Hand-over after my visit to a university group in prosthetics research. They need a soft, underactuated robotic right hand: five fingers, human-sized, with fewer drives than joints, on a small bench stand. Volunteers will handle it in grasp trials, so the group wants working hands soon. With its partner laboratories it will take 10 a year.

What they asked for:
- Hold a 740 g bottle, and a 10 mm ballpoint pen between thumb and fingertips. Fingers should settle round a shape that the software doesn't know.
- Keep the grip when the supply goes off. Open again without help when released.
- Close fully in 2 s. The thumb moves between beside the palm and opposite the fingers, at least 80 degrees, in 0.5 s.
- Palm at most 110 mm wide and 45 mm thick without the thumb. At most 250 mm from the wrist's end face to the middle fingertip, hand open. Boards and cables may stand behind the wrist.
- 345 g for the whole set: hand, stand, supply clip and pen.
- 6 V from their bench supply, which gives 5 A.
- Soft wherever it touches people or objects.
- 100,000 closings without new joints. Dry laboratory, room temperature.
- Whatever wears in the fingers can be adjusted or replaced with hand tools, without cutting a finger open.
- The software knows each drive's position at switch-on, without a homing run. A person can stop all motion with one switch.

It must fit:
- Their perforated aluminium channel: 25.4 mm wide, 1.6 mm thick, 4.6 mm square holes at 12.7 mm, M4 screws.
- Their 2.4 GHz plug-in radio modules: two rows of ten pins at 2 mm, rows 22 mm apart.

On our side we have the usual prototype shop: machining, sheet and wire work, several kinds of printing, moulding and casting, and electronics assembly, with catalogue suppliers for motion parts and outside houses for the rest.

---

**How few motors**

A useful hand needs two bending joints in each finger, one in the thumb, and a swing at the thumb's root: ten in all. A micro gearmotor of 10 x 12 x 24 mm weighs nearly 10 g, so one per joint would take almost 100 g of the 345 g. One motor for everything can't place the thumb separately from closing. I take three: one bends thumb and index, one bends the other three fingers, and one swings the thumb.

Each finger has one tendon across both joints. If an object stops the first segment, the outer one keeps closing. Fingers on the same drive are tied to one sliding link, however, so they don't share out travel among themselves. A differential would do that, but needs moving pulleys and more length. I have left it out so far, and return to that limit in the check.

**A joint without a pin**

Pinned joints would need separate return springs in a core only 15 mm wide. A flexure is hinge and return spring in one. In sintered nylon, a knuckle hinge 22 mm long and 0.7 mm thick would see 0.35 x 1.88 / 22 = 3% strain at every full bend, too much for 100,000 closings. So I use stainless spring steel 301.

The knuckle bends 90 degrees, and I add an 18 degree arch so that it still presses open when straight. Stress in even bending is E x t / 2 x angle / length. With 0.075 mm leaves that is 193,000 x 0.0375 x 1.88 / 22 = 620 MPa, and 103 MPa at rest. Against a fatigue limit of about 550 MPa and a strength of 1,400 MPa, amplitude and mean sum to 258/550 + 362/1,400 = 0.73. Eight leaves give 193,000 x 8 x 0.075³ x 12 / 12 / 22 = 30 N mm/rad. Two leaves of the same total stiffness would be 0.12 mm thick, reach 980 MPa and sum to 1.16, so they would break.

The leaves must slide on each other. Only the first is glued at both ends; the other seven are waxed and move in beds of cast epoxy. The middle joints use 10.5 mm wide packs about 36 mm long, at 575 MPa for 135 degrees. The leaves are cut flat and stay flat.

A tendon pulling along such a thin pack would buckle it. Nylon guides therefore tie tendon and pack together: one on a knuckle, three on each middle joint and three on the thumb.

**Pull from a palm-sized drive**

With the tendon 3 to 5.5 mm from the leaves, a normal grasp takes about 12 mm of line, and a fist takes 18 mm. A 6 mm spool on a 30:1 gearmotor at its 1 A limit pulls only 38 / 3 = 13 N. A 298:1 gearbox would pull harder, but would hang the whole load sideways on a 3 mm shaft in plain bushes.

Twisting two strings does better. Two 0.35 mm braided polyethylene lines cross a 16 mm zone, wind round each other and then coil as a bundle. At 1.3 mm a turn in the coiling stage, with 55% passed on, the link gets 38 x 2π x 0.55 / 1.3 = 101 N. The mean of 0.9 mm a turn gives 20 turns for the stroke, or 1.2 s at 1,000 rpm without load.

The strings pull the motor's connector forward with about 119 N. It floats on the D-shaft and bears on an F7-13M thrust bearing, so the gearbox supplies torque only. Along the axis that is about 60 N for each string, against a strength of 321 N; in the steep twist each carries more. A 4 mm steel pin parts them where they would otherwise saw into nylon. A V623ZZ grooved bearing turns them back, so that the link slides beside the twisting zone. That bearing carries both runs, 104 + 106 = 210 N, on a static rating of about 220 N. The margin is thin, and as the losses are estimates it isn't shown to hold: the load has to be measured, and if it is higher, the drive needs a stronger bearing or a lower current limit.

In the palm the tendons run in bent PTFE tubes, 2 mm outside and 1 mm inside. I allow 15% loss there, which leaves about 29 N for each of three fingers.

**The thumb**

A 298:1 gearmotor drives a 12-tooth pinion on a 14-tooth gear, module 1. Limited to 0.6 A, it gives about 0.18 N m, or 0.19 N m at the thumb after losses. A 20 g thumb with its centre 50 mm out needs 0.01 N m. At the tip of a straight thumb, 84 mm from the axis, 0.19 N m pushes with 2.3 N: enough to place the thumb, not to squeeze with it.

The tendon passes a ceramic eyelet on the swing axis, so swinging doesn't pull it. It crosses the bend twice and turns round a pin in the tip. That doubles the thumb's take-up to about 12 mm, which matches the index on their common link.

**Making ten a year**

The frame, covers, cores and drive pieces are sintered PA12. Its freedom suits sockets at four angles and curved tendon tunnels, and it needs no tooling. Tunnels and slots must be open enough to blow clear of powder. Screws go into inserts at the covers and the wrist; most others form their own threads in the nylon.

Skins and knuckles are soft silicone, Shore 00-30, poured round the cores and the spring packs. Over each middle joint the skin is a thin hollow fold above a silicone sleeve, because a solid block would fight the leaves. The skins close over the tips as well, about 0.8 mm thick at the thinnest, since nails of bare nylon would be hard to the touch. The palm and edge pads are moulded rubber. A bare back cover would be 54 cm² of hard nylon, so a 2 mm pad of closed-cell foam is glued to it, with holes for its screws. It weighs about 2 g; in rubber it would be 13 g.

**Boards and leads**

A magnet turns with each drive over an encoder chip. The string pulleys turn 281 degrees in 18 mm and the pinion 105 degrees in its range, both under one turn, so a reading needs no homing. Three encoder boards form a chain to the driver board in the wrist. A 20-way flat cable runs down the stand to the control board, which has the radio and the stop switch. The switch opens the drivers' wake line directly.

**Putting it together**

Motors, links, strings and separators go together on the motor bracket on the bench, and the unit is screwed to the frame's deck. Then come the liners, the thumb on its own bracket, and the fingers, each in a socket with one screw. The tendons are already tied to the links; their free ends are tied last, before the covers close: the fingers' in wells in the backs of their tips, the thumb's in its carrier. They are retensioned at the same places.

The hand hangs on one M4 screw, with a printed peg in the neighbouring hole, 9 mm away. Bottle and hand turn it with about 1.1 N m, so the peg takes about 125 N, or 9 MPa in shear. The stand's arm is cut to five holes, just past the post; with seven it would weigh 4.5 g more and carry nothing with them.

**Check**

- 740 g bottle: to be tested. I estimate 15.5 N from the four fingers and the same back from the palm, so 7.3 / 31 = 0.24 of friction is needed.
- Pen: to be tested.
- Unknown shapes: met within each finger, missed between fingers on one drive. Each link must pass its pull to the tendons through a differential, so that the other digits close on when one is stopped; its length and travel in the palm have to be worked out, and whether thumb and index still pinch the pen, since the thumb's doubled tendon could then push the index open. This change, the mass still to be saved and the soft pads still missing below are not yet in the model that follows, and all three hold up its release, and with it the hands that the group wants soon.
- Grip without supply: to be tested. It relies on friction in the coiled strings and gearboxes. With 65% passed on in the twist, the strings don't lock by themselves: after a pull at 1 A, about (2 x 0.65 - 1) x 38 = 11 N mm is left to turn the 30:1 gearbox back. Unless that gearbox proves to hold it, each string drive needs a brake or a higher ratio.
- Opening unaided: to be tested, since the silicone's stiffness is an estimate.
- Closing in 2 s: 1.2 s unloaded; to be tested with the fingers on.
- Thumb: 90 degrees against the 80 asked for, met; 0.18 s at 510 degrees/s unloaded, to be tested.
- Size: met. The palm is 99 mm wide and 40 mm thick, and the hand about 222 mm long, against 110, 45 and 250 mm.
- Mass: missed. I estimate 381 g for the set, 10% over. The nine steel packs alone are 17 g. So 381 - 345 = 36 g must come off, plus whatever the differential, more padding and any brakes add: first from the frame, the covers and the stand's arm and post. They weigh 56 + 20 + 32 = 108 g and would have to lose a third; whether they can give that much and stay strong enough has to be worked out.
- Supply: met. The motors are limited to 1 + 1 + 0.6 A, and the whole hand stays under 3 A of the supply's 5 A.
- Soft contact: missed in part. Most of the palm and of its back, the digits with their tips, most of the little finger's edge and part of the thumb's are soft; the frame round the back pad, the rest of the edges, finger roots, thumb carrier and the strip of palm along the knuckles are hard. These need soft pads too, which leave screws and knots within reach. Their shapes have to be worked out, and the carrier's room to swing has to be checked with its pad on.
- 100,000 closings: to be tested. Bending isn't perfectly even, and I estimate that a knuckle forced to 90 degrees uses up its whole fatigue margin. So it needs thinner leaves or a stop short of 90 degrees, still to be sized.
- Service: met for retensioning and for taking off a whole finger, which comes out with one screw and its tendon. To renew a tendon, the palm cover has to come off as well, since the other end is tied to the link; threading a line through a closed finger, for a new tendon or a new finger, is to be tested. The thumb comes out only with its bracket, since its swing pin is glued in.
- Position at switch-on: to be tested. The strings only wrap the pulley, and a slip would shift the zero; if they do slip, they must be fastened to it.
- Stop switch: it cuts all three drives; how far they coast is to be tested. It doesn't open the hand, so I still have to find a way to free a volunteer's caught finger without the supply.
- Channel and radio: met. M4 screws and a 4.3 mm peg fit the 4.6 mm holes at 12.7 mm, and the radio's two rows of ten pins at 2 mm stand 22 mm apart.

The weakest case is one finger blocked alone. It can then take 0.85 x 101 = 86 N, and I expect its first leaf to take a set from about 80 N. A thumb blocked alone also loads its outermost guide with up to 77 N, which has yet to be pull-tested. So the controller ends a pull at 0.8 A, and at less in the first turns, where the strings pull harder; that leaves at most 0.8 x 86 = 69 N for the finger and 62 N for that guide. It gives the full 1 A only on a separate command, for a grasp such as the bottle's that all digits on the drive share; given to one finger alone, that could still bend a leaf for good. Before release, that command needs a guard which keeps a single finger under 80 N. The strings' stroke at full load also needs a bench test; I expect lumps from about 34 turns, against the 20 used.

design.py (build123d, millimetres) builds the pieces and their assembly, and ends with product, the parts list, where each made piece names the folder of its shop programs. Its other words: bodies: what moves as one, the first standing still; joins: how the copies of a body hold; joints: a tree, each at 0 in the pose drawn; after: joints that move first; loose: taken away before the rest moves; flexible: thin and springy; stops: copies that meet at the end of a range; couples: gears, screws, belts and cables; springs: their two ends; cables: drawn only; order: each copy with the way it comes from, and how far; show: about six seconds of the product at work; stands: false if it is held, hung or bolted down; mounted: what a wall, door or bench holds; prop: only held or worked on; flexes: a piece that bends as the hinge; bends: pressed aside as the other moves; in_place: wound, tied or threaded where it sits; carries: the load of its use; yearly: how many are made in a year; spec: the ratings, loads, sizes and flows of such a product; drives: what moves each axis; tools: tool points with their payload. Part 1 of 4:

FILE: design.py
"""UC SoftHand: a five-finger right hand with cast fingers, two twisted-string drives and a geared thumb swing, on its test stand."""

import functools
import math

from build123d import *


# ---- The hand's frame: X toward the wrist, Y toward the back of the hand, Z toward the thumb
HAND_HEIGHT, HAND_TILT = 140, 10
GAP, GLUE_PLAY, SLOT_PLAY = 0.25, 0.15, 0.6  # printed pieces: running clearance, room for glue in a bore, travel of a screw in its slot

# ---- Palm. Rows: X, little-finger edge, thumb edge, rise of the thumb's ball, of the hollow, of the outer ball, of the back, skew, share of the wall along X
PALM = [
    (-57, -38, 43.5, 12, 10.5, 10.5, 13, 0, 0), (-46, -41, 47, 14, 12.3, 12.5, 15.5, 0, 0), (-34, -44.5, 49.5, 15.5, 13.5, 14, 17, 0, 0),
    (-21, -47, 50.3, 17, 14, 15.5, 18, 0, 0), (-7, -48, 50.3, 18, 14, 16.5, 18, 0, 0), (7, -46.5, 49.5, 19, 14, 17, 18, 0, 0),
    (20, -43, 48.3, 19.5, 14, 17, 18, 0, 0), (31, -39.5, 46.8, 19.5, 13.8, 17, 18, 0, 0), (39, -36.5, 45.5, 19.2, 13.4, 16.5, 18, 0, 0),
    (45, -34, 44, 18, 12.4, 15.3, 17.3, 0.02, 0.2), (49.5, -31, 41, 15.5, 10.3, 12.5, 15, 0.06, 0.5), (52.5, -28, 36.5, 11.5, 6.5, 8.5, 10.5, 0.1, 0.8),
    (54, -25, 30, 5, 2.5, 3.5, 4.5, 0.13, 1)]
WALL, COVER_WALL = 2, 1.6
PAD_PROUD, PAD_THICK, PAD_HOLLOW = 0.7, 2, 1.7  # the pad is thicker over the cover's hollow
KNUCKLE_FACE, KNUCKLE_SLANT, BULKHEAD = -47.5, 5.5, -36
PAD_FRONT, PAD_SLANT, PAD_REAR, PAD_SEAM = -33.3, 5, 44, -4
EDGE_PAD_THICK, EDGE_PAD_BACK, EDGE_PAD_FROM = 1, 5, 30
EDGE_PADS = {1: (11, PAD_REAR), -1: (-29, PAD_REAR)}  # side: from X, to X
BACK_PAD_THICK = 2
WINDOW = [(-13, 54), (-7.7, 38.5), (-5.2, 27), (-3, 16), (6.5, 16), (13, 18), (19.3, 25), (16.5, 37.5), (12, 54)]
WINDOW_R, WINDOW_DEPTH = 2, 1.5
RIM_LUGS, RIM_LUG_LONG, RIM_LUG_Z = (-9, 5.5), 5, (46.5, 49)  # two lugs inside the rim, in the thumb's window
COVER_SCREWS = [(-26.5, 34.5), (38, 32.5), (36.5, -23), (-23, -30.5)]
POST_D, POST_TOP, WELL_D, WELL_POST_D, WELL_HOLE_D, WELL_FLOOR = 6, -8, 4.4, 7, 2.3, 1.5
DECK_Y, DECK_THICK = 9, 2
DECK_BACK = DECK_Y + DECK_THICK
DECK_WINDOWS = [(-32, -26, -24, 24), (-20, -15, -22, 8), (-9, 2, -34, -13), (-9, 2, -4, 9), (-15.5, -9, 31, 39), (34, 42, -15, 26), (8, 22, -36, -27)]  # X from, to, Z from, to
BACK_OPENING = [(-32, -36), (10, -36), (43, -28), (43, 38), (-32, 40)]
COLLAR_END, COLLAR_WIDE, COLLAR_FRONT, COLLAR_BACK, COLLAR_R = 71.5, 55, -13, 17, 9
STAND_SCREW, LOCK_SCREW, COLUMN_D = (63, 4.3), (64, -7.5), 9
PILOT_D, PILOT_DEEP, BOSS_D, CLEAR_D, ACCESS_D = 1.8, 6, 5, 2.4, 4.8  # for 2.2 mm thread-forming screws
INSERT_D, INSERT_LONG, INSERT_DEEP = 3, 3, 6  # M2 heat-set inserts, drawn at the size of their holes: the knurl is wider, and melts into the wall
WRIST_INSERT_D, WRIST_INSERT_LONG = 5, 8  # M4

# The first leaf, on the palm side, is glued at both ends by its bare face and takes the tendon's thrust. The others lie on its back and are waxed, so that
# no glue or silicone sticks to them: each bends by itself, and slides in the beds that the epoxy casts round its ends while the joint is at rest
# A pack's two slots lean toward each other, so that it keeps an arch in the straight digit and still presses it open there.
# The soft silicone round it is moulded as drawn, at the middle joints and the thumb as a thin hollow fold, and the arch outweighs its pull
LEAVES, LEAF_THICK, LEAF_STEEL = 8, 0.075, "stainless spring steel 301"  # E = 193 GPa; the silicone is Shore 00-30, with an E of 0.07 MPa
LEAF_SLOT, PACK_RISE = 0.5, (LEAVES - 1) * LEAF_THICK  # a slot's height round the first leaf, and what the others add on its back
KNUCKLE_RANGE, MIDDLE_RANGE, THUMB_RANGE = (0, 90), (0, 135), (0, 105)
KNUCKLE_BEND, MIDDLE_BEND, THUMB_BEND = 37, 90, 69
KNUCKLE_ARCH, MIDDLE_ARCH, THUMB_ARCH = 18, 27, 15

# ---- Fingers
FIRST_LENGTH = 40
FINGERS = {  # knuckle X, Z, spread, roll, shortening of the tip
    "index": (-61, 37.5, 11, -9, 0), "middle": (-60, 12.5, -1, 0, 0), "ring": (-58, -10.8, -6, 2, 0), "little": (-55, -34, -12, 3, 5)}
ROOT_END, ROOT_WIDE, ROOT_HIGH, ROOT_CHAMFER, ROOT_SCREW = -19.5, 12, 13, 2.5, -16.5  # stations are measured from the knuckle
HEAD_FROM, HEAD_TO, HEAD_WIDE, HEAD_HIGH, HEAD_R = -9, -5, 18.5, 15, 5.5  # the root's head; the frame's socket ends in a collar of the same outline
LAP_LONG, LAP_WIDE, LAP_THICK = 2.5, 9, 1.6  # the soft knuckle laps into the head's palm side
STRIP_FROM, STRIP_TO, STRIP_WIDE, STRIP_UP = -10.5, 11, 12, 1.2
TONGUE_LONG, TONGUE_WIDE, TONGUE_PLAY, MOUTH_FLARE = 4.5, 7, 0.2, 0.5  # a leaf's ends, which are bedded in epoxy in slots, and the mouth in which it bends
LEAF_BED = 2.5  # so far a leaf is bedded at its full width, so that its tongue takes no bending even when it has slid out
TENDON_D, TENDON_HOLE, TENDON_ROOT, TENDON_SPINE, TENDON_R = 0.35, 1.5, -4, -4.8, 10
TUNNEL_WIDE, TUNNEL_HIGH = 1.6, 2.6  # the tendon's way through the soft knuckle
SEGMENT_WIDE, SEGMENT_HIGH, SEGMENT_FROM = 15, 13, STRIP_TO - FIRST_LENGTH
JOINT_HALF, NECK_LONG, NECK_HALF, NECK_HIGH = 18, 3.5, 6.4, 6  # the sleeve is tied on a neck at each side of the middle joint
LADDER_UP, LADDER_WIDE, LADDER_TONGUE = 3, 10.5, 6
GUIDES_AT, GUIDE_THICK, GUIDE_WALL = (0.28, 0.57, 0.76), 1.6, 0.9  # the tendon's two guide rings and its end guide, at those shares of the ladder
FIRST_EYE, END_EYE, TIP_EYE = -5.5, -4.2, -3  # toward the tip, where a grasp bends a leaf most, the tendon runs closer under it: out of the first segment, in the end guide, and into the tip
NOSE_D, NOSE_LONG = 4, 4  # first segment and tip each carry the tendon's mouth out under the ladder on a nose
GUIDE_EYES = TENDON_SPINE, TENDON_SPINE, END_EYE
KNUCKLE_GUIDE_AT, KNUCKLE_EYE = 0.5, -5.5  # the guide in the middle of the knuckle's pack
SPONGE_WIDE, SPONGE_CROWN, SPONGE_ENDS, SPONGE_CLEAR, THREAD_THICK, TIE_LONG = 6, 5.4, (-6, 8), 0.3, 0.35, 1.2
SLEEVE_WALL, SLEEVE_LAP = 0.6, 3  # a moulded film
SPINE_UP, END_BEND, TIP_D, TIP_LONG = 3.5, 14, 10, 18  # the thumb's core: its arc at the end joint, and its round end
FINGER_BAR, THUMB_BAR = (8.4, -1.6, 3), (TIP_D, -2.2, 4)  # a core's section: its height, its middle above the spine, and the rounding of its end
FINGER_END, FINGER_TIP, LITTLE_BAR = (2.4, 7, 18), 18.5, 17.7  # a finger's core: height, length and bend of that arc, the straight length after it, and the little finger's whole length
KNOT_AT, KNOT_WELL, KNOT_D, KNOT_TURNS = 12, 3, 2, 4  # the tendon is tied off in a well in the tip's back, where it can be retensioned or renewed
ANCHOR_D, ANCHOR_LONG, ANCHOR_UP, ANCHOR_END = 2, 8, -1, -3.5  # the pin that it passes round, in a blind hole across the core
RACE_D, RACE_WIDE = 4, 2.4  # the room round that pin, which leads the line's end about it
PLUG_D, PLUG_SEAT = 3.4, (1.3, 3)  # the well's mouth is a taper, above the pin, for the plug that shuts it while the skin is poured
SEAM_PROUD, SEAM_WIDE = 0.25, 0.6
# Skin rows: station and height on the back, station and depth on the palm side, half width; station 0 is the middle joint.
# There two more give the fold in each flank: the ear that bulges out, and the crease that sinks in under it
SKIN = [(-29, 8.4, -29, 9.2, 9.4), (-24, 8.6, -24.5, 10, 9.7), (-19, 8.6, -20, 10, 9.8), (-13.5, 8.5, -16, 9.5, 9.7), (-8, 8.3, -12.5, 8.7, 9.5),
        (-3, 8.1, -10, 8, 9.5, 0.3, 0.1), (-0.5, 8.2, -8.6, 7.5, 9.6, 1.6, 1), (0, 8.4, 0, 7.2, 9.8, 2.8, 3), (0.5, 8.2, 8.6, 7.5, 9.6, 2, 1.9),
        (3, 8.1, 10, 7.8, 9.3, 0.9, 0.9), (8, 8.2, 12.5, 8.2, 9, 0.1, 0.3), (13.5, 8.1, 16, 8.5, 8.6), (19, 7.8, 20.5, 8.8, 8.3), (26, 6.7, 26, 8.4, 7.7),
        (33, 5.1, 31.5, 9.8, 7.5), (40, 2.7, 37.5, 10.8, 7.3), (45, -0.4, 42.5, 10.7, 6.9), (48, -3.2, 46, 9.9, 6), (50, -5.4, 48.7, 8.7, 3.9), (50.6, -6.7, 50.1, 7.7, 1.3)]
SLEEVE = [(-8, 6.5, -12.5, 6.5, 7.4), (-2, 6.5, -9.3, 6.2, 7.3, 0, 0.3), (-0.5, 6.6, -8, 5.9, 7.3, 0.8, 1.2), (0, 6.7, 0, 5.8, 7.4, 1.5, 2.3),
          (0.5, 6.6, 8, 5.9, 7.3, 1, 1.6), (2, 6.5, 9.3, 6.2, 7.3, 0.5, 1), (9.5, 6.7, 13, 6.4, 7.5, 0, 0.3)]  # its inside, between the necks
KNUCKLE = [(HEAD_TO, 6.6, HEAD_TO, 7.2, 8.4), (1, 7.4, 4.5, 7.6, 9.3), (STRIP_TO, 8, STRIP_TO, 8.7, 9.1)]  # station 0 is the knuckle
EAR, CREASE = (80, 20), (112, 22)  # where they lie round a section, in degrees from the back, and how far they spread
END_JOINT, SHORT_TO = 26, 45.6  # a shorter finger loses its length between these stations
FULLNESS = 0.05  # by how much a skin's section is fuller than an ellipse

# ---- Thumb. Its frame: Z along the swing axis toward the wrist, X out of the palm, Y toward the little finger
THUMB_AT, THUMB_SLANT = (3.5, -8, 33.3), 13
THUMB_SWING, SWING_RANGE = 5, (-83, 7)
OVERRUN, SWING_STOP_D = 2, 13.2  # the swing's stop lies this far beyond each end of its range
THUMB_RISE, THUMB_SHIFT, THUMB_LEAN = 23, 4, 14
EYE_Z, EYE_THICK, EYE_D, CARRIER_EYE = -21, 3, 5, 6.5  # the tendon's eye on the swing axis, and its way into the carrier
EYELET_D, EYELET_LONG, EYELET_FLANGE, EYELET_HIGH, EYELET_R = 2.5, 1.5, 4, 0.8, 1  # a ceramic thread guide in that eye
STOPPER_WELL, STOPPER_DEEP, FLARE_LONG = 2.6, 3, 8  # the thumb tendon's end knot in the carrier, and the flare in which its two strands part before the pin
RIB_D, RIB_LONG, CHANNEL_STRAIGHT = 4, 26, 5.5  # a rib of the core round that tendon's channel
ARM_TOP, ARM_WIDE, ARM_FROM, ARM_TO, ARM_HEEL, HUB_D = 12, 12, -6.5, 4.3, 1, 8
THUMB_STRIP_TO, THUMB_STRIP_UP, THUMB_GUIDES_AT, THUMB_TENDON, CORE_TENDON, TENDON_SLOT, BOOT_WALL = 14, 1.5, (0.2, 0.48, 0.73), -3.8, -2.6, 5.5, 1.3
THUMB_KNUCKLE = [(-12, 5.6, -12, 5.6, 7), (-9, 7, -9.8, 6.2, 8), (-4.5, 8.3, -7, 6, 8.9), (0, 9.6, 0, 7, 9.3), (4.5, 8.7, 7, 6.2, 9.3), (10, 8.6, 10, 7.6, 9.3)]
THUMB_SKIN = [(10, 8.9, 10, 8, 9.6), (16, 9, 16, 8.8, 9.6), (23, 9, 23, 9.2, 9.4), (31, 8.8, 31, 9, 9.2), (39, 7.8, 37.5, 9, 9), (47, 5.8, 44.5, 10.8, 8.8),
              (54, 3.2, 51, 12, 8.5), (59, 0.4, 56, 11.8, 7.5), (62, -2.4, 59.8, 10.5, 5.4), (63.3, -5, 62.2, 8.7, 2.8), (63.4, -6.2, 63, 7.8, 1.2)]
THUMB_SEGMENT, THUMB_END, THUMB_KNOT_AT = (10, 23), 19, 3.5

# ---- Gearmotors: micro metal gearmotor, 10 x 12, 3 mm D-shaft, two M1.6 holes at 9 mm
MOTOR_WIDE, MOTOR_HIGH, MOTOR_LONG, GEARBOX_LONG, MOTOR_HOLES = 12, 10, 24, 9, 9
SHAFT_D, SHAFT_FLAT, SHAFT_LONG, TERMINAL_PITCH, TERMINAL_LONG = 3, 1, 9.3, 7, 1.2
MAGNET_D, MAGNET_THICK, MAGNET_GAP, CHIP_HIGH, CUP_D = 6, 2.5, 0.8, 2, 8.4

# ---- Thumb gearing and bracket
MODULE, PINION_TEETH, SECTOR_TEETH, PRESSURE_ANGLE, BACKLASH, GEAR_FACE = 1, 12, 14, 25, 0.25, 7
CENTRES, MOTOR_SINK, THUMB_MOTOR_Z = MODULE * (PINION_TEETH + SECTOR_TEETH) / 2, 5.7, 5
MOTOR_ASIDE = math.sqrt(CENTRES**2 - MOTOR_SINK**2)
PIN_D, PIN_LONG, LUG_D, LUG_THICK = 3, 20, 7.5, 4
CRADLE_Z, CRADLE_LONG, STRAP_LONG, STRAP_SCREWS, STRAP_THICK, STRAP_PINCH = 19.5, 8, 23.6, 18, 1.6, 0.3
THUMB_FEET, FOOT_HOLE, FOOT_BOSS_D, FOOT_BOSS_HIGH = [(MOTOR_ASIDE + STRAP_SCREWS / 2, CRADLE_Z), (0, -5)], 2.8, 9, 7  # the bracket's two screws

# ---- String drives, in the hand's frame
LANES, DRIVE_Y, MOTOR_FACE, TWIST_FROM, TWIST_ZONE = (2, -19), 3.5, -4.5, 4.8, 16
BRACKET_WALL, BRACKET_FROM, BRACKET_SCREWS = 1.6, -30, (-23, -12)
CONNECTOR_ACROSS, CONNECTOR_LONG, SPIGOT_LONG, STRING_PITCH, STRING_HOLE, GROOVE_DEEP = 9.4, 6, 1.5, 5.8, 1.1, 0.5
BROACH_PLAY = 0.05  # a side: the connector's D-bore slides on the shaft, and stays 0.4 too narrow across its flat for the shaft to turn in it
BEARING_BORE, BEARING_D, BEARING_HIGH, BEARING_WASHER, BEARING_SINK = 7, 13, 4.5, 1.3, 0.8  # thrust ball bearing F7-13M
SEPARATOR_FROM, SEPARATOR_WIDE, PARTING_D, PARTING_LONG, PARTING_WALL, HOLE_HIGH = 21.8, 13.4, 4, 8, 1.6, 2.4  # a steel pin parts its two holes, which lie 5 apart
SHEAVE_X, SHEAVE_D, SHEAVE_ROOT, SHEAVE_WIDE, SHEAVE_HUB, SHEAVE_BORE, SHEAVE_PIN = 29.8, 12, 10, 4, 5.2, 3, 12  # V-groove ball bearing V623ZZ
SHEAVE_GAP, CHEEK_HIGH = 0.3, 6.8  # the gap round its rim is too narrow for a slack string
FOOT_X, FOOT_SCREWS, FOOT_THICK, PRONG_WIDE, THRUST_WALL = 28.8, 15.6, 5, 2.3, 2
LINK_LONG, LINK_WIDE, LINK_THICK, LINK_RANGE, LINK_HOLES, EYE_PITCH, TRACK_WALL = 7, 10, 3.4, (-12, 6), 1.2, 3, 1.2
TRACK_WINDOW = 9  # the track is open for so long from its open stop, for tying the lines to the link
POCKET_HALF, POCKET_WALL = MOTOR_WIDE / 2 + 0.15, 1.3
ROOF, BRACKET_FRONT = DRIVE_Y - MOTOR_HIGH / 2 - 0.1 - BRACKET_WALL, MOTOR_FACE + BRACKET_WALL
PULLEY_X, PULLEY_ASIDE, PULLEY_D, PULLEY_FLANGE, PULLEY_WIDE, AXLE_D, AXLE_LONG = 16.5, 8, 7, 9.5, 4, 2, 12
BUSH_D, BUSH_LONG, BUSH_PLAY = 4, 4, 0.03  # the encoder spindle's bush, which keeps the magnet within 0.1 of its chip's centre
RUN_Y, RUN_Z = ROOF - GAP - LINK_THICK / 2, PULLEY_ASIDE - PULLEY_D / 2 - TENDON_D  # the straight run from the sheave past the pulley to the link
STOP_X = TWIST_FROM + BEARING_HIGH - BEARING_SINK
LINK_X = STOP_X - LINK_LONG / 2 - LINK_RANGE[1]
GUIDE_X = LINK_X - LINK_LONG / 2 + LINK_RANGE[0]
# The strings twist in two stages, as the drive is meant to: round each other for some 14 turns, and then the bundle coils on itself, which gives
# up to 70% of contraction. The stroke of 18 mm needs 53% and 20 turns; lumps begin to form at about 34
STRING_PER_TURN, COILING_PER_TURN = 0.9, 1.3  # mm: the mean of both stages, which gives the speed, and the second stage's, in which every grasp lies and which gives the force
TWIST_TORQUE = (16, 38)  # N mm: rated, which is a quarter of stall, and at the driver's limit of 1 A
STRING_SHARE = 0.65 * 0.89 * 0.98 * 0.97  # what the twist with its thrust bearing, the parting pin, the sheave and the encoder's pulley pass on
# Every tendon that slides round a bend in the palm runs in PTFE tube
LINER_D, LINER_BORE, LINER_PLAY, LINER_SHOULDER, FAN_R, THUMB_FAN_R = 2, 1, 0.2, 1, 9, 7
FAN = {  # drive, place of its liner beside the strings' line in eye pitches, X of the first bend, and how far behind the root the second lies
    "index": (0, -0.5, -25.5, 6.5), "middle": (1, 1, -23.5, 6.3), "ring": (1, 0, -21.5, 4), "little": (1, -1, -22.5, 4.5)}
THUMB_FAN = (0, 0.5, -25, 8.3)  # thumb and index share their link's middle eye, so that neither can cock it
FAN_PLATE = [(GUIDE_X, -22.5), (-20, -22.5), (BRACKET_FROM, -32.5), (BRACKET_FROM, 30), (-20, 30), (GUIDE_X, 15)]
FAN_TOP, FAN_RISE, GUIDE_BAR = -7.6, [(-10.3, 25), (-7.6, 11)], (-33, 33)

# ---- Boards
ENCODER_WIDE, ENCODER_FROM, ENCODER_TO, ENCODER_THICK, ENCODER_HOLES, ENCODER_SOCKET = 13.4, -6, 14, 1, (10.8, 2.5), 3.3
CHIP_WINDOW = 11
BOARD_THICK, PLUG_GRIP = 1.6, 0.03
DRIVER_AT, DRIVER_LONG, DRIVER_WIDE = (76.5, -1.4, -3.5), 44, 36
RIBBON_SOCKET, CHAIN_SOCKET, SUPPLY_AT, SUPPLY_PITCH, SUPPLY_HOLE = (13.5, -3.3), (11.5, 14.6), (0.5, -15.5), 4.8, 1.6  # on the driver board
MOTOR_SOCKETS = [(15.5, 10), (15.5, 0), (15.5, -10)]  # on its reverse
CONTROL_AT, CONTROL_LONG, CONTROL_WIDE, CONTROL_HOLES = (88.5, 17.6, 54.5), 56, 40, (51, 35)
RADIO_AT, RADIO_ROWS, RADIO_UP = (-15.5, 1.5), 22, 4.3  # XBee: two rows of ten pins at 2 mm
MODULE_AT, MODULE_ROWS, MODULE_UP = (0, -6), 15.24, 8.5  # Maple Mini: 40 pins, 0.6 inch rows
CONTROL_SOCKET, STOP_SWITCH = (10.8, 10), (26.3, -9)
TAPE_AT, TAPE_LONG, TAPE_D = (78.5, 7.5, 29.3), 9, 3.6  # insulating tape round the swing motor's leads
CORE_D, SUPPLY_D = 0.7, 1.6  # the encoder chain's cores, and the supply's wires
RIBBON_WIDE, RIBBON_THICK, RIBBON_END = 21, 0.3, 7  # 20 ways at 1 mm
RIBBON = [  # the two edges of the flat cable between its ends
    ((99.6, -9, 165.3), (108, -9, 146)), ((95.8, -15, 164.3), (104.3, -15.5, 145.2)), ((86.7, -20, 159), (96.5, -20, 141.4)), ((78.8, -20, 148.5), (89.4, -19, 130.5)),
    ((74.2, -12.5, 135.6), (86.5, -11.5, 115.8)), ((77, -4, 128.2), (92.2, -2, 110.5)), ((81.8, 6, 123.5), (101.5, 7, 108)), ((85.7, 15, 118), (107.5, 15, 102.5)),
    ((88, 22, 106), (109.6, 22, 94)), ((88.8, 21, 86), (109.8, 21, 82))]

# ---- Stand: perforated channel and angle, square holes of 4.6 mm at 12.7 mm
PITCH, SQUARE, CHANNEL_DEEP, CHANNEL_THICK, ARM_HOLES = 12.7, 4.6, 14, 1.6, 5
POST_HOLE, SPACER_D, WASHER_THICK = 3, 8, 0.8  # the post stands at the arm's fourth hole
CLAMP_HEIGHT, CLAMP_UP = 15, 2.6  # the supply wire's clamp

# ---- Pen
GRIP_RIBS, GRIP_PITCH = 7, 3
PEN_AT, PEN_LEAN, PEN_TURN, PEN_D, PEN_MARKS = (-49.7, -56.5), 1.7, -26, 10, (-72, -53.5, -22, 38.5, 55.5, 64.5)  # point, grip, barrel, cap, button, top

HAND = Pos(0, 0, HAND_HEIGHT) * Rot(0, -HAND_TILT, 0)
THUMB = Pos(THUMB_AT) * Rot(0, -THUMB_SLANT, 0) * Plane((0, 0, 0), x_dir=(0, -1, 0), z_dir=(1, 0, 0)).location
FACING = Plane.XZ.location  # Z out of the palm
FAR = 200
ON_FLOOR = (Align.CENTER, Align.CENTER, Align.MIN)


# ================================================================ Features that many pieces use
def level(y):
    """The sketch plane at that depth: X and Z of the hand, extruding toward the palm side."""
    return Plane.XZ.offset(-y)


def pad(x, y, z, mode=Mode.ADD, at=Location()):
    """A rectangular pad or pocket between two values on each axis."""
    low, size = [min(v) for v in (x, y, z)], [abs(v[1] - v[0]) for v in (x, y, z)]
    add(at * Solid.make_box(*size, Plane(low)), mode=mode)


def boss(a, b, d, mode=Mode.ADD, at=Location()):
    """A round boss from a to b."""
    way = Vector(b) - Vector(a)
    add(at * Solid.make_cylinder(d / 2, way.length, Plane(a, z_dir=way)), mode=mode)


def bore(a, b, d, lead=0.0, at=Location()):
    """A hole from a to b, with a lead-in chamfer at a."""
    boss(a, b, d, Mode.SUBTRACT, at)
    if lead:
        add(at * Solid.make_cone(d / 2 + lead, d / 2 - lead, 2 * lead, Plane(a, z_dir=Vector(b) - Vector(a))), mode=Mode.SUBTRACT)


def plan(points, y0, y1, radius=0.0, inset=0.0):
    """A prism over an outline in the palm's plane."""
    with BuildPart() as prism:
        with BuildSketch(level(y1)) as outline:
            Polygon(*points, align=None)
            if inset:
                offset(amount=-inset, kind=Kind.INTERSECTION)
            if radius:
                fillet(outline.vertices(), radius - inset)
        extrude(amount=y1 - y0, dir=(0, -1, 0))
    return prism.part


def d_shape(play):
    """The gearmotor's D-shaft, with its flat toward +Y."""
    with BuildSketch() as outline:
        Circle(SHAFT_D / 2 + play)
        with Locations((0, SHAFT_FLAT + play)):
            Rectangle(2 * SHAFT_D, SHAFT_D, align=(Align.CENTER, Align.MIN), mode=Mode.SUBTRACT)
    return outline.sketch


def gear(teeth, turn):
    """Involute spur teeth; the first points along turn."""
    pitch = MODULE * teeth / 2
    base, tip, root = pitch * math.cos(math.radians(PRESSURE_ANGLE)), pitch + 0.9 * MODULE, pitch - 1.2 * MODULE
    involute = lambda r: math.degrees(math.tan(a := math.acos(base / r)) - a)
    half = lambda r: math.degrees((math.pi * MODULE - BACKLASH) / 4 / pitch) + involute(pitch) - involute(max(r, base))
    spot = lambda r, a: Vector(r, 0).rotate(Axis.Z, a)
    radii = [base + (tip - base) * f for f in (0, 0.2, 0.55, 1)]
    with BuildSketch() as outline:
        with BuildLine():
            for a in (turn + k * 360 / teeth for k in range(teeth)):
                for side in (-1, 1):
                    Line(spot(root, a + side * half(base)), spot(base, a + side * half(base)))
                    Spline(*(spot(r, a + side * half(r)) for r in radii))
                ThreePointArc(spot(tip, a - half(tip)), spot(tip, a), spot(tip, a + half(tip)))
                ThreePointArc(spot(root, a + half(base)), spot(root, a + 180 / teeth), spot(root, a + 360 / teeth - half(base)))
        make_face()
    return outline.sketch


# ================================================================ Palm
def palm_section(x, z0, z1, ball, hollow, outer, back, skew):
    """The palm's outline across X: two balls with a hollow between them in front, one arch behind."""
    front = [(-1, 0), (-0.935, 0.52 * outer), (-0.77, 0.88 * outer), (-0.52, outer), (-0.24, (outer + hollow) / 2), (0.02, hollow),
             (0.29, (ball + hollow) / 2), (0.57, ball), (0.79, 0.88 * ball), (0.94, 0.52 * ball), (1, 0)]
    rear = [(u, -back * v) for u, v in ((1, 0), (0.945, 0.48), (0.79, 0.8), (0.5, 0.96), (0, 1), (-0.5, 0.96), (-0.79, 0.8), (-0.945, 0.48), (-1, 0))]
    edges = []
    for points, steps, rise in ((front, (0, 8, 18, 30, 43, 56, 69, 83, 94, 104, 114), (-outer, ball)), (rear, (0, 9, 19, 33, 57, 81, 95, 105, 114), (back, -back))):
        spots = [Vector(x + skew * (z := (z0 + z1) / 2 + u * (z1 - z0) / 2), -v, z) for u, v in points]
        edges.append(Edge.make_spline(spots, [Vector(0, r / 17, 0) for r in rise], parameters=list(steps), scale=False))
    return Wire(edges)


@functools.cache
def palm_body(inset=0.0, dip=0.0):
    """The palm's outer form, set in by inset, and by dip more in the hollow."""
    sections = []
    for x, z0, z1, ball, hollow, outer, back, skew, heel in PALM[: -1 if inset > 0 else None]:
        less = inset * math.sqrt(1 - heel**2)
        sections.append(palm_section(x - inset * heel, z0 + less, z1 - less, ball - less, hollow - less - dip * (1 - heel), outer - less, back - less, skew))
    return Solid.make_loft(sections)


def pad_zone(inset=0.0):
    """All that lies in front of the frame's opening for the palm cover."""
    lean = 60 * math.tan(math.radians(PAD_SLANT))
    return plan([(PAD_FRONT + lean, -60), (PAD_REAR, -60), (PAD_REAR, 60), (PAD_FRONT - lean, 60)], -40, PAD_SEAM, inset=inset)


def window():
    return plan(WINDOW, -40, WINDOW_DEPTH, WINDOW_R)


def root_place(finger):
    """At the knuckle: X along the root toward the finger, Z toward the back of the hand."""
    x, z, spread, roll, _ = FINGERS[finger]
    return Plane((x, 0, z), x_dir=(-1, 0, 0), z_dir=(0, 1, 0)).location * Rot(0, 0, spread) * Rot(roll, 0, 0)


def root_outline(play=0.0):
    with BuildSketch(Plane.YZ.offset(ROOT_END)) as outline:
        Rectangle(ROOT_WIDE + 2 * play, ROOT_HIGH + 2 * play)
        chamfer(outline.vertices(), ROOT_CHAMFER + 0.6 * play)
    return outline.sketch


def head_outline(x):
    with BuildSketch(Plane.YZ.offset(x)) as outline:
        RectangleRounded(HEAD_WIDE, HEAD_HIGH, HEAD_R)
    return outline.sketch


KNUCKLE_PLANE = Plane(Pos(KNUCKLE_FACE, 0, 0) * Rot(0, 90 - KNUCKLE_SLANT, 0))
PARTING_X = TWIST_FROM + TWIST_ZONE
EYE_FACE = EYE_Z + EYE_THICK / 2
MID_LANE = sum(LANES) / 2
DECK_SCREWS = [(x, MID_LANE) for x in BRACKET_SCREWS] + [(FOOT_X, z + side * FOOT_SCREWS / 2) for z in LANES for side in (1, -1)]
DECK_IN_THUMB = THUMB_AT[1] - DECK_Y  # the deck's face, in the thumb's frame
THUMB_CHIP_Z = THUMB_MOTOR_Z - SHAFT_LONG - MAGNET_THICK - MAGNET_GAP - CHIP_HIGH
# Encoder boards: X from the chip toward the fixing holes, Z toward the magnet
PULLEY_ENCODERS = [Plane((PULLEY_X, DECK_BACK + ENCODER_THICK, z + PULLEY_ASIDE), x_dir=(0, 0, way), z_dir=(0, -1, 0)).location for z, way in zip(LANES, (1, -1))]
THUMB_ENCODER = Pos(-MOTOR_SINK, MOTOR_ASIDE, THUMB_CHIP_Z - ENCODER_THICK) * Rot(0, 0, 180)
DRIVER = Pos(DRIVER_AT) * FACING
ARM_AT = (HAND * Pos(STAND_SCREW[0], COLLAR_BACK, STAND_SCREW[1])).position


def screw_slots(y, spots):
    """Slots along the lanes, so that a piece settles against its abutment before its screws are drawn tight."""
    with BuildSketch(level(y)) as slots:
        with Locations(*spots):
            SlotOverall(CLEAR_D + SLOT_PLAY, CLEAR_D)
    return slots.sketch


def tube(path, d):
    """A round bar along a path."""
    return Solid.sweep(Face(Wire.make_circle(d / 2, Plane(path @ 0, z_dir=path % 0))), path)


def liner_path(digit):
    """A tendon's way in two round bends from its link's track to a finger's root, or to the eye on the thumb's swing axis."""
    lane, eye, x, behind = FAN.get(digit, THUMB_FAN)
    z = LANES[lane] + RUN_Z + EYE_PITCH * eye
    if digit in FAN:
        end, radius = root_place(digit) * Pos(ROOT_END - GAP, 0, TENDON_ROOT) * Rot(0, 90, 0), FAN_R
    else:
        end, radius = THUMB * Pos(0, 0, EYE_FACE - EYELET_LONG), THUMB_FAN_R
    with BuildLine() as path:
        FilletPolyline((GUIDE_X - LINER_SHOULDER, RUN_Y, z), (x, RUN_Y, z), (end * Pos(0, 0, -behind)).position, end.position, radius=radius)
    return path.wire()


def liner_room(path, more=0.0):
    """The tunnel for a liner, which runs on for so much more at its far end."""
    return tube(Wire([*path.edges(), Edge.make_line(path @ 1, path @ 1 + (path % 1) * more)]) if more else path, LINER_D + LINER_PLAY)


def encoder_hole(k):
    """The one of an encoder board's two holes that takes its screw; at a pulley it is the one farther from the separator."""
    return ENCODER_HOLES[0], ENCODER_HOLES[1] * (-1 if k == 1 else 1)


def encoder_seat(at, k, deep):
    """A pilot hole and a locating peg for an encoder board."""
    u, v = encoder_hole(k)
    bore((u, v, ENCODER_THICK), (u, v, ENCODER_THICK + deep), PILOT_D, at=at)
    boss((u, -v, ENCODER_THICK + 1), (u, -v, -0.5), 2, at=at)


def make_frame():
    """The white frame: knuckle block, rim, deck, heel and wrist collar in one print."""
    collar_y, collar_thick = (COLLAR_FRONT + COLLAR_BACK) / 2, COLLAR_BACK - COLLAR_FRONT
    with BuildPart() as room:
        add(palm_body(WALL))
        split(bisect_by=Plane.YZ.offset(BULKHEAD), keep=Keep.TOP)
    with BuildPart() as deck:
        pad((BULKHEAD - 1, PAD_REAR + 1), (DECK_Y, DECK_BACK), (-60, 60))
        add(palm_body(WALL / 2), mode=Mode.INTERSECT)
        for x0, x1, z0, z1 in DECK_WINDOWS:
            with BuildSketch(level(DECK_BACK)):
                with Locations(((x0 + x1) / 2, (z0 + z1) / 2)):
                    RectangleRounded(x1 - x0, z1 - z0, 2)
            extrude(amount=DECK_THICK, mode=Mode.SUBTRACT)
        for at in PULLEY_ENCODERS:
            pad((ENCODER_FROM, 6.5), (-CHIP_WINDOW / 2, CHIP_WINDOW / 2), (0, 5), Mode.SUBTRACT, at)
        for z in LANES:  # room for the thrust bearings
            pad((TWIST_FROM - 0.6, TWIST_FROM + BEARING_HIGH + 0.5), (DECK_Y, DECK_BACK), (z - 4.2, z + 4.2), Mode.SUBTRACT)
        pad((DECK_IN_THUMB + 1, DECK_IN_THUMB - 4), (MOTOR_ASIDE - 7, MOTOR_ASIDE + 7), (THUMB_CHIP_Z - 4, THUMB_CHIP_Z + 7), Mode.SUBTRACT, THUMB)
    with BuildPart() as collars:
        for finger in FINGERS:
            extrude(root_place(finger) * head_outline(HEAD_FROM - GAP), amount=ROOT_END - HEAD_FROM, dir=Plane(root_place(finger)).x_dir)
        split(bisect_by=KNUCKLE_PLANE, keep=Keep.BOTTOM)
    with BuildPart() as frame:
        add(palm_body())
        split(bisect_by=KNUCKLE_PLANE, keep=Keep.TOP)
        with BuildSketch(Plane.YZ.offset(PAD_REAR - 0.5)):
            with Locations((collar_y, 0)):
                RectangleRounded(collar_thick, COLLAR_WIDE, COLLAR_R)
        extrude(amount=COLLAR_END - PAD_REAR + 0.5)
        fillet(frame.faces().sort_by(Axis.X)[-1].edges(), 0.8)
        add(room.part, mode=Mode.SUBTRACT)
        with BuildSketch(Plane.YZ.offset(PAD_REAR + WALL)):
            with Locations((collar_y, 0)):
                RectangleRounded(collar_thick - 2 * WALL, COLLAR_WIDE - 2 * WALL, COLLAR_R - WALL)
        extrude(amount=COLLAR_END, mode=Mode.SUBTRACT)
        add(pad_zone(), mode=Mode.SUBTRACT)
        add(window(), mode=Mode.SUBTRACT)
        add(plan(BACK_OPENING, DECK_Y + 1, 30, 6), mode=Mode.SUBTRACT)
        add(deck.part)
        for x in RIM_LUGS:
            pad((x - RIM_LUG_LONG / 2, x + RIM_LUG_LONG / 2), (WINDOW_DEPTH, WINDOW_DEPTH + WALL), RIM_LUG_Z)
        # Posts for both covers, with an insert at each end
        for x, z in COVER_SCREWS:
            boss((x, DECK_BACK, z), (x, POST_TOP, z), POST_D)
            bore((x, POST_TOP, z), (x, POST_TOP + INSERT_DEEP, z), INSERT_D)
            bore((x, DECK_BACK, z), (x, DECK_BACK - INSERT_DEEP, z), INSERT_D)
        # Slots for the motor bracket and the separators, bosses for the encoder boards, holes for the thumb bracket
        extrude(screw_slots(DECK_BACK, DECK_SCREWS), amount=DECK_THICK, mode=Mode.SUBTRACT)
        for k, at in enumerate(PULLEY_ENCODERS):
            boss((*encoder_hole(k), ENCODER_THICK), (*encoder_hole(k), ENCODER_THICK + PILOT_DEEP), BOSS_D, at=at)
            encoder_seat(at, k, PILOT_DEEP)
        for y, z in THUMB_FEET:
            bore((DECK_IN_THUMB, y, z), (DECK_IN_THUMB - DECK_THICK, y, z), FOOT_HOLE, at=THUMB)
        # A fin with the thumb tendon's eye on the swing axis, so that swinging doesn't pull the tendon. The liner is pushed in through the eyelet's seat
        with BuildSketch(Plane(THUMB * Pos(0, 0, EYE_Z))):
            Circle(EYE_D / 2)
            Polygon((0, EYE_D / 2), (DECK_IN_THUMB - 1, 3 * EYE_D), (DECK_IN_THUMB - 1, -EYE_D / 2), (0, -EYE_D / 2), align=None)
        extrude(amount=EYE_THICK / 2, both=True)
        bore((0, 0, EYE_FACE), (0, 0, EYE_FACE - EYE_THICK), LINER_D + LINER_PLAY, at=THUMB)
        bore((0, 0, EYE_FACE), (0, 0, EYE_FACE - EYELET_LONG), EYELET_D + GLUE_PLAY, 0.3, THUMB)
        # A bar in line with the tendons, which takes the strings' pull from the motor bracket to the knuckle block
        pad((BULKHEAD - 1, BRACKET_FROM), (FAN_TOP, ROOF + BRACKET_WALL), GUIDE_BAR)
        # Finger sockets, each with a tunnel for its tendon's liner and a screw from the back; pockets lighten the block between them
        add(collars.part)
        for finger in FINGERS:
            at = root_place(finger)
            extrude(at * root_outline(1), amount=1.2, both=True)
            extrude(at * root_outline(0.15), amount=-ROOT_END, dir=Plane(at).x_dir, mode=Mode.SUBTRACT)
            pad((HEAD_FROM - GAP, 0), (-HEAD_WIDE / 2 - WALL, HEAD_WIDE / 2 + WALL), (-HEAD_HIGH, HEAD_HIGH), Mode.SUBTRACT, at)
            add(liner_room(liner_path(finger), 1), mode=Mode.SUBTRACT)
            bore((ROOT_SCREW, 0, 0), (ROOT_SCREW, 0, 20), CLEAR_D, at=at)
            bore((ROOT_SCREW, 0, ROOT_HIGH / 2 + WALL), (ROOT_SCREW, 0, 20), ACCESS_D, at=at)
        knuckles = [z for _, z, *_ in FINGERS.values()]
        for a, b in zip(knuckles, knuckles[1:]):
            with BuildSketch(Plane.YZ.offset(BULKHEAD)):
                with Locations((5, (a + b) / 2)):
                    SlotOverall(12, 5.5)
            extrude(amount=-7.5, mode=Mode.SUBTRACT)
        # In the collar: rails for the driver board, its lock screw, the column for the stand's screw and a peg against turning
        x0, x1 = DRIVER_AT[0] - DRIVER_LONG / 2 - WALL, COLLAR_END - 1
        for side in (1, -1):
            z = DRIVER_AT[2] + side * DRIVER_WIDE / 2
            if side > 0:
                pad((x0, x1), (COLLAR_FRONT + 1.5, COLLAR_BACK - 1.5), (z - 1, z + 1.6))
            else:
                pad((x0, x1), (DRIVER_AT[1] - 4, DRIVER_AT[1] + 2.4), (1 - COLLAR_WIDE / 2, z + 1))
        (x, z), top = LOCK_SCREW, DRIVER_AT[1] - BOARD_THICK
        pad((x0 + WALL, COLLAR_END), (top, DRIVER_AT[1] + GAP), [DRIVER_AT[2] + s * (DRIVER_WIDE / 2 + GAP) for s in (1, -1)], Mode.SUBTRACT)
        boss((x, COLLAR_FRONT + 1, z), (x, top, z), POST_D)
        bore((x, COLLAR_FRONT, z), (x, top, z), PILOT_D)
        bore((x, COLLAR_BACK, z), (x, top, z), ACCESS_D)
        x, z = STAND_SCREW
        boss((x, COLLAR_FRONT + 1, z), (x, COLLAR_BACK - 1, z), COLUMN_D)
        bore((x, COLLAR_FRONT, z), (x, COLLAR_BACK, z), 4.2)
        bore((x, COLLAR_BACK, z), (x, COLLAR_BACK - WRIST_INSERT_LONG, z), WRIST_INSERT_D, 0.3)
        peg = Vector(PITCH / 2, 0, -PITCH / 2).rotate(Axis.Y, HAND_TILT) + Vector(x, COLLAR_BACK, z)
        boss(peg - Vector(0, 1, 0), peg + Vector(0, CHANNEL_THICK, 0), SQUARE - 0.3)
    return frame.part


def cover_form():
    """The palm cover's outer form, on which the pad is cast."""
    return palm_body(PAD_THICK - PAD_PROUD, PAD_HOLLOW)


def cover_room():
    return palm_body(PAD_THICK - PAD_PROUD + COVER_WALL, PAD_HOLLOW)


def make_palm_cover():
    with BuildPart() as cover:
        add(cover_form())
        add(cover_room(), mode=Mode.SUBTRACT)
        add(pad_zone(GAP), mode=Mode.INTERSECT)
        for x, z in COVER_SCREWS:
            add(Solid.make_cylinder(WELL_POST_D / 2, 20, Plane((x, POST_TOP, z), z_dir=(0, -1, 0))) & palm_body(PAD_THICK, PAD_HOLLOW))
            bore((x, POST_TOP, z), (x, -30, z), WELL_HOLE_D)
            bore((x, POST_TOP - WELL_FLOOR, z), (x, -30, z), WELL_D)
        add(window(), mode=Mode.SUBTRACT)
    return cover.part


def pad_form():
    """The pad with all that lies behind it."""
    with BuildPart() as form:
        add(palm_body(-PAD_PROUD))
        add(pad_zone(GAP), mode=Mode.INTERSECT)
        add(window(), mode=Mode.SUBTRACT)
        for x, z in COVER_SCREWS:
            bore((x, POST_TOP - WELL_FLOOR, z), (x, -30, z), WELL_D)
    return form.part


def make_palm_pad():
    with BuildPart() as cushion:
        add(pad_form())
        add(cover_form(), mode=Mode.SUBTRACT)
    return cushion.part


def edge_pad_form(side, thick=EDGE_PAD_THICK):
    """An edge pad with all that lies under it."""
    with BuildPart() as form:
        pad(EDGE_PADS[side], (PAD_SEAM, EDGE_PAD_BACK), (side * EDGE_PAD_FROM, side * FAR))
        add(palm_body(-thick), mode=Mode.INTERSECT)
        add(window(), mode=Mode.SUBTRACT)
    return form.part


def edge_pad(side):
    with BuildPart() as cushion:
        add(edge_pad_form(side))
        add(palm_body(), mode=Mode.SUBTRACT)
    return cushion.part


def make_upper_edge_pad():
    return edge_pad(1)


def make_lower_edge_pad():
    return edge_pad(-1)

def make_back_cover():
    with BuildPart() as cover:
        add(palm_body())
        add(palm_body(COVER_WALL), mode=Mode.SUBTRACT)
        add(plan(BACK_OPENING, DECK_BACK, 30, 6, GAP), mode=Mode.INTERSECT)
        for x, z in COVER_SCREWS:
            add(Solid.make_cylinder(WELL_POST_D / 2, 20, Plane((x, DECK_BACK, z), z_dir=(0, 1, 0))) & palm_body(COVER_WALL / 2))
            bore((x, DECK_BACK, z), (x, 30, z), WELL_HOLE_D)
            bore((x, DECK_BACK + WELL_FLOOR, z), (x, 30, z), WELL_D)
    return cover.part


def make_back_pad():
    """Foam sheet, cut to the back cover's outline and glued on; the cover's screws are reached through it."""
    with BuildPart() as cushion:
        add(plan(BACK_OPENING, DECK_BACK, 30, 6, GAP))
        add(palm_body(-BACK_PAD_THICK), mode=Mode.INTERSECT)
        add(palm_body(), mode=Mode.SUBTRACT)
        for x, z in COVER_SCREWS:
            bore((x, DECK_BACK, z), (x, 30, z), WELL_D)
    return cushion.part


# ================================================================ Digits
# A finger's pieces share one frame: the origin at the middle joint, Y across the finger, Z toward the outside of the bend.
def leg(station, up=0.0, bend=MIDDLE_BEND):
    """The place at that station before (-) or after (+) a bend: X along the digit, Z toward its back. Stations between -1 and 1 go round the bend."""
    return Rot(0, bend / 2 * min(max(station, -1), 1), 0) * Pos(station, 0, up)


def across(at):
    """The sketch plane across a digit: its Y points to the back of the digit."""
    return Plane(at * Plane.YZ.location)


def rib(row, bend, grow, seam):
    """One side of a skin's section, from its back to its palm side."""
    back, up, front, down, half, ear, crease = (*row, 0, 0)[:7]
    top, bottom = leg(back, up + grow, bend).position, leg(front, -(down + grow) / (1 if front else math.cos(math.radians(bend / 2))), bend).position
    centre, high, wide, step = (top + bottom) / 2, (top - bottom) / 2, Vector(0, half + grow, 0), math.pi / 12
    swell = lambda a, at, spread: math.exp(-((math.degrees(a) - at) / spread) ** 2)
    points = [centre + (high * math.cos(a) + wide * math.sin(a)) * (1 + FULLNESS * math.sin(2 * a) ** 2) + Vector(0, ear * swell(a, *EAR) - crease * swell(a, *CREASE), 0)
              for a in (k * step for k in range(1, 12))]
    ridges = [Edge.make_line(spot + high.normalized() * way * SEAM_PROUD, spot + Vector(0, SEAM_WIDE / 2, 0)) for spot, way in ((top, 1), (bottom, -1))] if seam else []
    start, end = (ridge @ 1 for ridge in ridges) if seam else (top, bottom)
    return [*ridges[:1], Edge.make_spline([start, *points, end], [wide * step, wide * -step], parameters=list(range(13)), scale=False), *ridges[1:]]


def whole(side):
    """The section of which that is one side."""
    return Face(Wire([*side, *(edge.mirror(Plane.XZ) for edge in side)]))


def flesh(rows, bend=MIDDLE_BEND, grow=0.0, seam=True, ruled=False):
    """A smooth, mirror-symmetric body through rows of a skin; its two sides meet at the mould's seam, which stands as a fine ridge along a skin's back and its palm side."""
    ribs = [rib(row, bend, grow, seam and not grow) for row in rows]
    side = Shell.make_loft([Wire(edges) for edges in ribs], ruled).faces()
    return Solid(Shell([*side, *(face.mirror(Plane.XZ) for face in side), whole(ribs[0]), whole(ribs[-1])])).fix()


def station(spine, t):
    """The place t along a spine, which is a start and its (length, bend) steps."""
    at, steps = spine
    for length, bend in steps:
        part = min(t, length)
        r = length / math.radians(bend) if bend else 0
        at = at * (Pos(0, 0, -r) * Rot(0, bend * part / length, 0) * Pos(0, 0, r) if bend else Pos(part, 0, 0))
        if (t := t - part) < 1e-9:
            break
    return at


def along(spine, section, t0, t1):
    """A section swept along a spine from t0 to t1."""
    edges, done = [], 0
    for length, bend in spine[1]:
        a, b, done = max(t0, done), min(t1, done + length), done + length
        if b - a > 1e-6:
            points = [station(spine, t).position for t in (a, (a + b) / 2, b)]
            edges.append(Edge.make_three_point_arc(*points) if bend else Edge.make_line(points[0], points[2]))
    return Solid.sweep((across(station(spine, t0)) * section).face(), Wire(edges))


def oblong(wide, high, up=0.0):
    with BuildSketch() as outline:
        with Locations((0, up)):
            Rectangle(wide, high)
    return outline.sketch


def neck_row(side, more=0.0):
    return side * (JOINT_HALF + more), NECK_HIGH, side * (JOINT_HALF + more), NECK_HIGH, NECK_HALF


def neck(side, long=NECK_LONG, grow=0.0):
    """The oval neck before (-1) or after (1) the middle joint, from its face on."""
    return Solid.extrude(whole(rib(neck_row(side), MIDDLE_BEND, grow, False)), Plane(leg(side)).x_dir * side * long)


def arch(start, end, bend):
    """The spine of a leaf that bends evenly from one place to another, with a tongue at each end."""
    chord = end.position - start.position
    long = chord.length / 2 / math.sin(math.radians(bend / 2)) * math.radians(bend)
    lead = math.degrees(math.atan2(-chord.Z, chord.X)) - bend / 2
    return Pos(start.position) * Rot(0, lead, 0) * Pos(-TONGUE_LONG, 0, 0), [(TONGUE_LONG, 0), (long, bend), (TONGUE_LONG, 0)]


def spine_length(spine):
    return sum(length for length, _ in spine[1])


FINGER = Rot(0, KNUCKLE_BEND, 0) * Pos(FIRST_LENGTH, 0, 0) * Rot(0, MIDDLE_BEND / 2, 0)  # a finger's frame, seen from its root
ROOT = FINGER.inverse()
KNUCKLE_AT = Rot(0, KNUCKLE_BEND / 2, 0)  # the knuckle's bend, seen from the root
ROOT_EYE = Vector(HEAD_TO, 0, TENDON_ROOT)  # where the tendon leaves the root
BEND = Pos(THUMB_RISE, 0, THUMB_SHIFT) * Rot(0, THUMB_BEND / 2 - THUMB_LEAN, 0)  # the thumb's bend, seen from its carrier
THUMB_LEG = Rot(0, THUMB_BEND / 2, 0)  # the thumb, seen from its bend
ARM_FACE = leg(THUMB_KNUCKLE[0][0], 0, THUMB_BEND)  # the carrier's face, seen from the bend

STRIP_SPINE = arch(Pos(STRIP_FROM, 0, STRIP_UP), Rot(0, KNUCKLE_BEND, 0) * Pos(STRIP_TO, 0, STRIP_UP), KNUCKLE_BEND + KNUCKLE_ARCH)
LADDER_SPINE = arch(leg(-JOINT_HALF, LADDER_UP), leg(JOINT_HALF, LADDER_UP), MIDDLE_BEND + MIDDLE_ARCH)
THUMB_STRIP_SPINE = arch(ARM_FACE * Pos(0, 0, THUMB_STRIP_UP), leg(THUMB_STRIP_TO, THUMB_STRIP_UP, THUMB_BEND), THUMB_BEND + THUMB_ARCH)
KNUCKLE_STRIP = (STRIP_SPINE, STRIP_WIDE, TONGUE_WIDE)  # spine, width, width of the tongues
LADDER = (LADDER_SPINE, LADDER_WIDE, LADDER_TONGUE)
THUMB_STRIP = (THUMB_STRIP_SPINE, LADDER_WIDE, TONGUE_WIDE)

# The end joint, which hardly bends, is a rigid part of each tip
SPINE = (leg(JOINT_HALF + NECK_LONG, FINGER_END[0]), [FINGER_END[1:], (FINGER_TIP, 0)])
THUMB_SPINE = (Pos(THUMB_SEGMENT[1], 0, SPINE_UP), [(THUMB_END, END_BEND), (TIP_LONG, 0)])
TIES = [leg(side * (JOINT_HALF + SLEEVE_LAP / 2)) for side in (-1, 1)]
THUMB_KNOT = station(THUMB_SPINE, THUMB_END + THUMB_KNOT_AT)


def wide_span(spine):
    """From and to where a leaf has its full width."""
    return TONGUE_LONG - LEAF_BED, spine_length(spine) - TONGUE_LONG + LEAF_BED


def on_leaf(spine, share):
    """The place at that share of a leaf's free length."""
    return station(spine, TONGUE_LONG + share * spine[1][1][0])


KNUCKLE_GUIDE = on_leaf(STRIP_SPINE, KNUCKLE_GUIDE_AT)


def flexure(spine, wide, tongue):
    """A flat leaf with a tongue at each end, as its tendon holds it bent."""
    with BuildPart() as leaf:
        add(along(spine, oblong(tongue, LEAF_THICK), 0, spine_length(spine)))
        add(along(spine, oblong(wide, LEAF_THICK), *wide_span(spine)))
    return leaf.part


def layers(spine):
    """Where the leaves of a pack lie, from the first outward. All are drawn with the first one's arch, and nested"""
    pitch = LEAF_THICK / math.cos(math.radians(spine[1][1][1] / 4)) ** 2
    return [Pos(Plane(on_leaf(spine, 0.5)).z_dir * pitch * k) for k in range(LEAVES)]


def pack_form(spine, wide, tongue):
    """The outside of a whole pack."""
    with BuildPart() as pack:
        add(along(spine, oblong(tongue, LEAF_THICK + PACK_RISE, PACK_RISE / 2), 0, spine_length(spine)))
        add(along(spine, oblong(wide, LEAF_THICK + PACK_RISE, PACK_RISE / 2), *wide_span(spine)))
    return pack.part


def leaf_seat(leaf, end, mouth):
    """The slot for a pack's first (0) or last (1) tongues, the bed on whose floor the first leaf's shoulders bear, and in front of that a mouth so long, in which it bends."""
    spine, wide, tongue = leaf
    face, inward, high = across(on_leaf(spine, end) * Pos(0, 0, PACK_RISE / 2)), 1 if end else -1, LEAF_SLOT + PACK_RISE
    with BuildPart() as seat:
        with BuildSketch(face):
            Rectangle(wide + 2 * GAP, high + 2 * GAP)
        with BuildSketch(face.offset(-inward * mouth)):
            Rectangle(wide + 2 * GAP, high + 2 * GAP + mouth * MOUTH_FLARE)
        loft()
        extrude(face * oblong(wide + TONGUE_PLAY, high), amount=LEAF_BED * inward)
        extrude(face * oblong(tongue + TONGUE_PLAY, high), amount=(TONGUE_LONG + TONGUE_PLAY) * inward)
    return seat.part


def make_knuckle_strip():
    return flexure(*KNUCKLE_STRIP)


def make_ladder():
    """A leaf of the middle joint's flexure. It is a piece of its own, tongued into first segment and tip, and has no windows, which would notch the steel"""
    return flexure(*LADDER)


def make_thumb_strip():
    return flexure(*THUMB_STRIP)


def guide_form(wide, eye):
    """The outside of a guide for a pack so wide, with its eye so far from the first leaf."""
    with BuildPart() as form:
        with BuildSketch(Plane.YZ):
            with BuildLine(mode=Mode.PRIVATE) as rim:
                Polyline((-wide / 2, 0), (-wide / 2, PACK_RISE), (wide / 2, PACK_RISE), (wide / 2, 0), (TENDON_HOLE / 3, eye - TENDON_HOLE / 3), (-TENDON_HOLE / 3, eye - TENDON_HOLE / 3), close=True)
            make_face(rim.edges())
            offset(amount=GUIDE_WALL + LEAF_SLOT / 2)
        extrude(amount=GUIDE_THICK / 2, both=True)
    return form.part


def tendon_guide(wide, eye):
    """It is slid onto a pack and keeps the tendon at its distance, so that the pull bends the leaves evenly and doesn't buckle them.
    Flexible polyurethane glue fills its slot: that holds it to the first leaf, keeps the pack shut, and doesn't stiffen it."""
    with BuildPart() as ring:
        add(guide_form(wide, eye))
        with BuildSketch(Plane.YZ):
            with Locations((0, PACK_RISE / 2)):
                Rectangle(wide + TONGUE_PLAY, LEAF_SLOT + PACK_RISE)
        extrude(amount=GUIDE_THICK, both=True, mode=Mode.SUBTRACT)
        for side in (1, -1):
            bore((side * GUIDE_THICK / 2, 0, eye), (0, 0, eye), TENDON_HOLE, 0.3)
    return ring.part


def make_guide_ring():
    """Two stand on each ladder and on the thumb's strip"""
    return tendon_guide(LADDER_WIDE, TENDON_SPINE)


def make_end_guide():
    """The last guide on each ladder and on the thumb's strip"""
    return tendon_guide(LADDER_WIDE, END_EYE)


def make_knuckle_guide():
    """It stands on the knuckle's strip, in the silicone"""
    return tendon_guide(STRIP_WIDE, KNUCKLE_EYE)


def root_head():
    return Solid.extrude(head_outline(HEAD_FROM).face(), (HEAD_TO - HEAD_FROM, 0, 0))


def knuckle_lap():
    with BuildPart() as lap:
        with BuildSketch(Plane.XY.offset(LAP_THICK - HEAD_HIGH / 2)):
            with Locations((HEAD_TO, 0)):
                Ellipse(LAP_LONG, LAP_WIDE / 2)
        extrude(amount=-HEAD_HIGH)
    return lap.part


def make_finger_root():
    with BuildPart() as root:
        extrude(root_outline(), amount=HEAD_FROM - ROOT_END, dir=(1, 0, 0))
        chamfer(root.faces().sort_by(Axis.X)[0].edges(), 0.5)
        add(root_head())
        add(knuckle_lap(), mode=Mode.SUBTRACT)
        add(leaf_seat(KNUCKLE_STRIP, 0, HEAD_TO - STRIP_FROM + 1), mode=Mode.SUBTRACT)
        bore(ROOT_EYE, (ROOT_END, 0, TENDON_ROOT), TENDON_HOLE, 0.3)
        bore((ROOT_SCREW, 0, ROOT_HIGH / 2), (ROOT_SCREW, 0, ROOT_HIGH / 2 - PILOT_DEEP), PILOT_D)
    return root.part


def knuckle_tunnel():
    """The two loose pins that form the tendon's way through a knuckle, one from each end; they meet in the guide's eye."""
    eye = (KNUCKLE_GUIDE * Pos(0, 0, KNUCKLE_EYE)).position
    with BuildPart() as pins:
        for end in (ROOT_EYE, (FINGER * leg(SEGMENT_FROM, TENDON_ROOT)).position):
            with BuildSketch(Plane(eye, x_dir=(0, 1, 0), z_dir=end - eye)):
                SlotOverall(TUNNEL_HIGH, TUNNEL_WIDE, rotation=90)
            extrude(amount=(end - eye).length + 2)
    return pins.part


def knuckle_form():
    return KNUCKLE_AT * flesh(KNUCKLE, KNUCKLE_BEND) + (knuckle_lap() & root_head())


def knuckle_insert():
    """The outside of all that stands in the mould when a knuckle is poured."""
    with BuildPart() as insert:
        add([pack_form(*KNUCKLE_STRIP), KNUCKLE_GUIDE * guide_form(STRIP_WIDE, KNUCKLE_EYE), knuckle_tunnel()])
    return insert.part


def make_finger_knuckle():
    """The amber neck between a root and its finger, poured round the pack of strips and its guide."""
    with BuildPart() as knuckle:
        add(knuckle_form())
        add(knuckle_insert(), mode=Mode.SUBTRACT)
    return knuckle.part


def segment_body(at, length):
    with BuildPart() as segment:
        with BuildSketch(across(at)):
            Ellipse(SEGMENT_WIDE / 2, SEGMENT_HIGH / 2)
        extrude(amount=length)
    return segment.part


def tendon_path(*places):
    """A tendon's channel through those places, with round turns."""
    with BuildLine() as path:
        FilletPolyline(*(at.position for at in places), radius=TENDON_R)
    return path.wire()
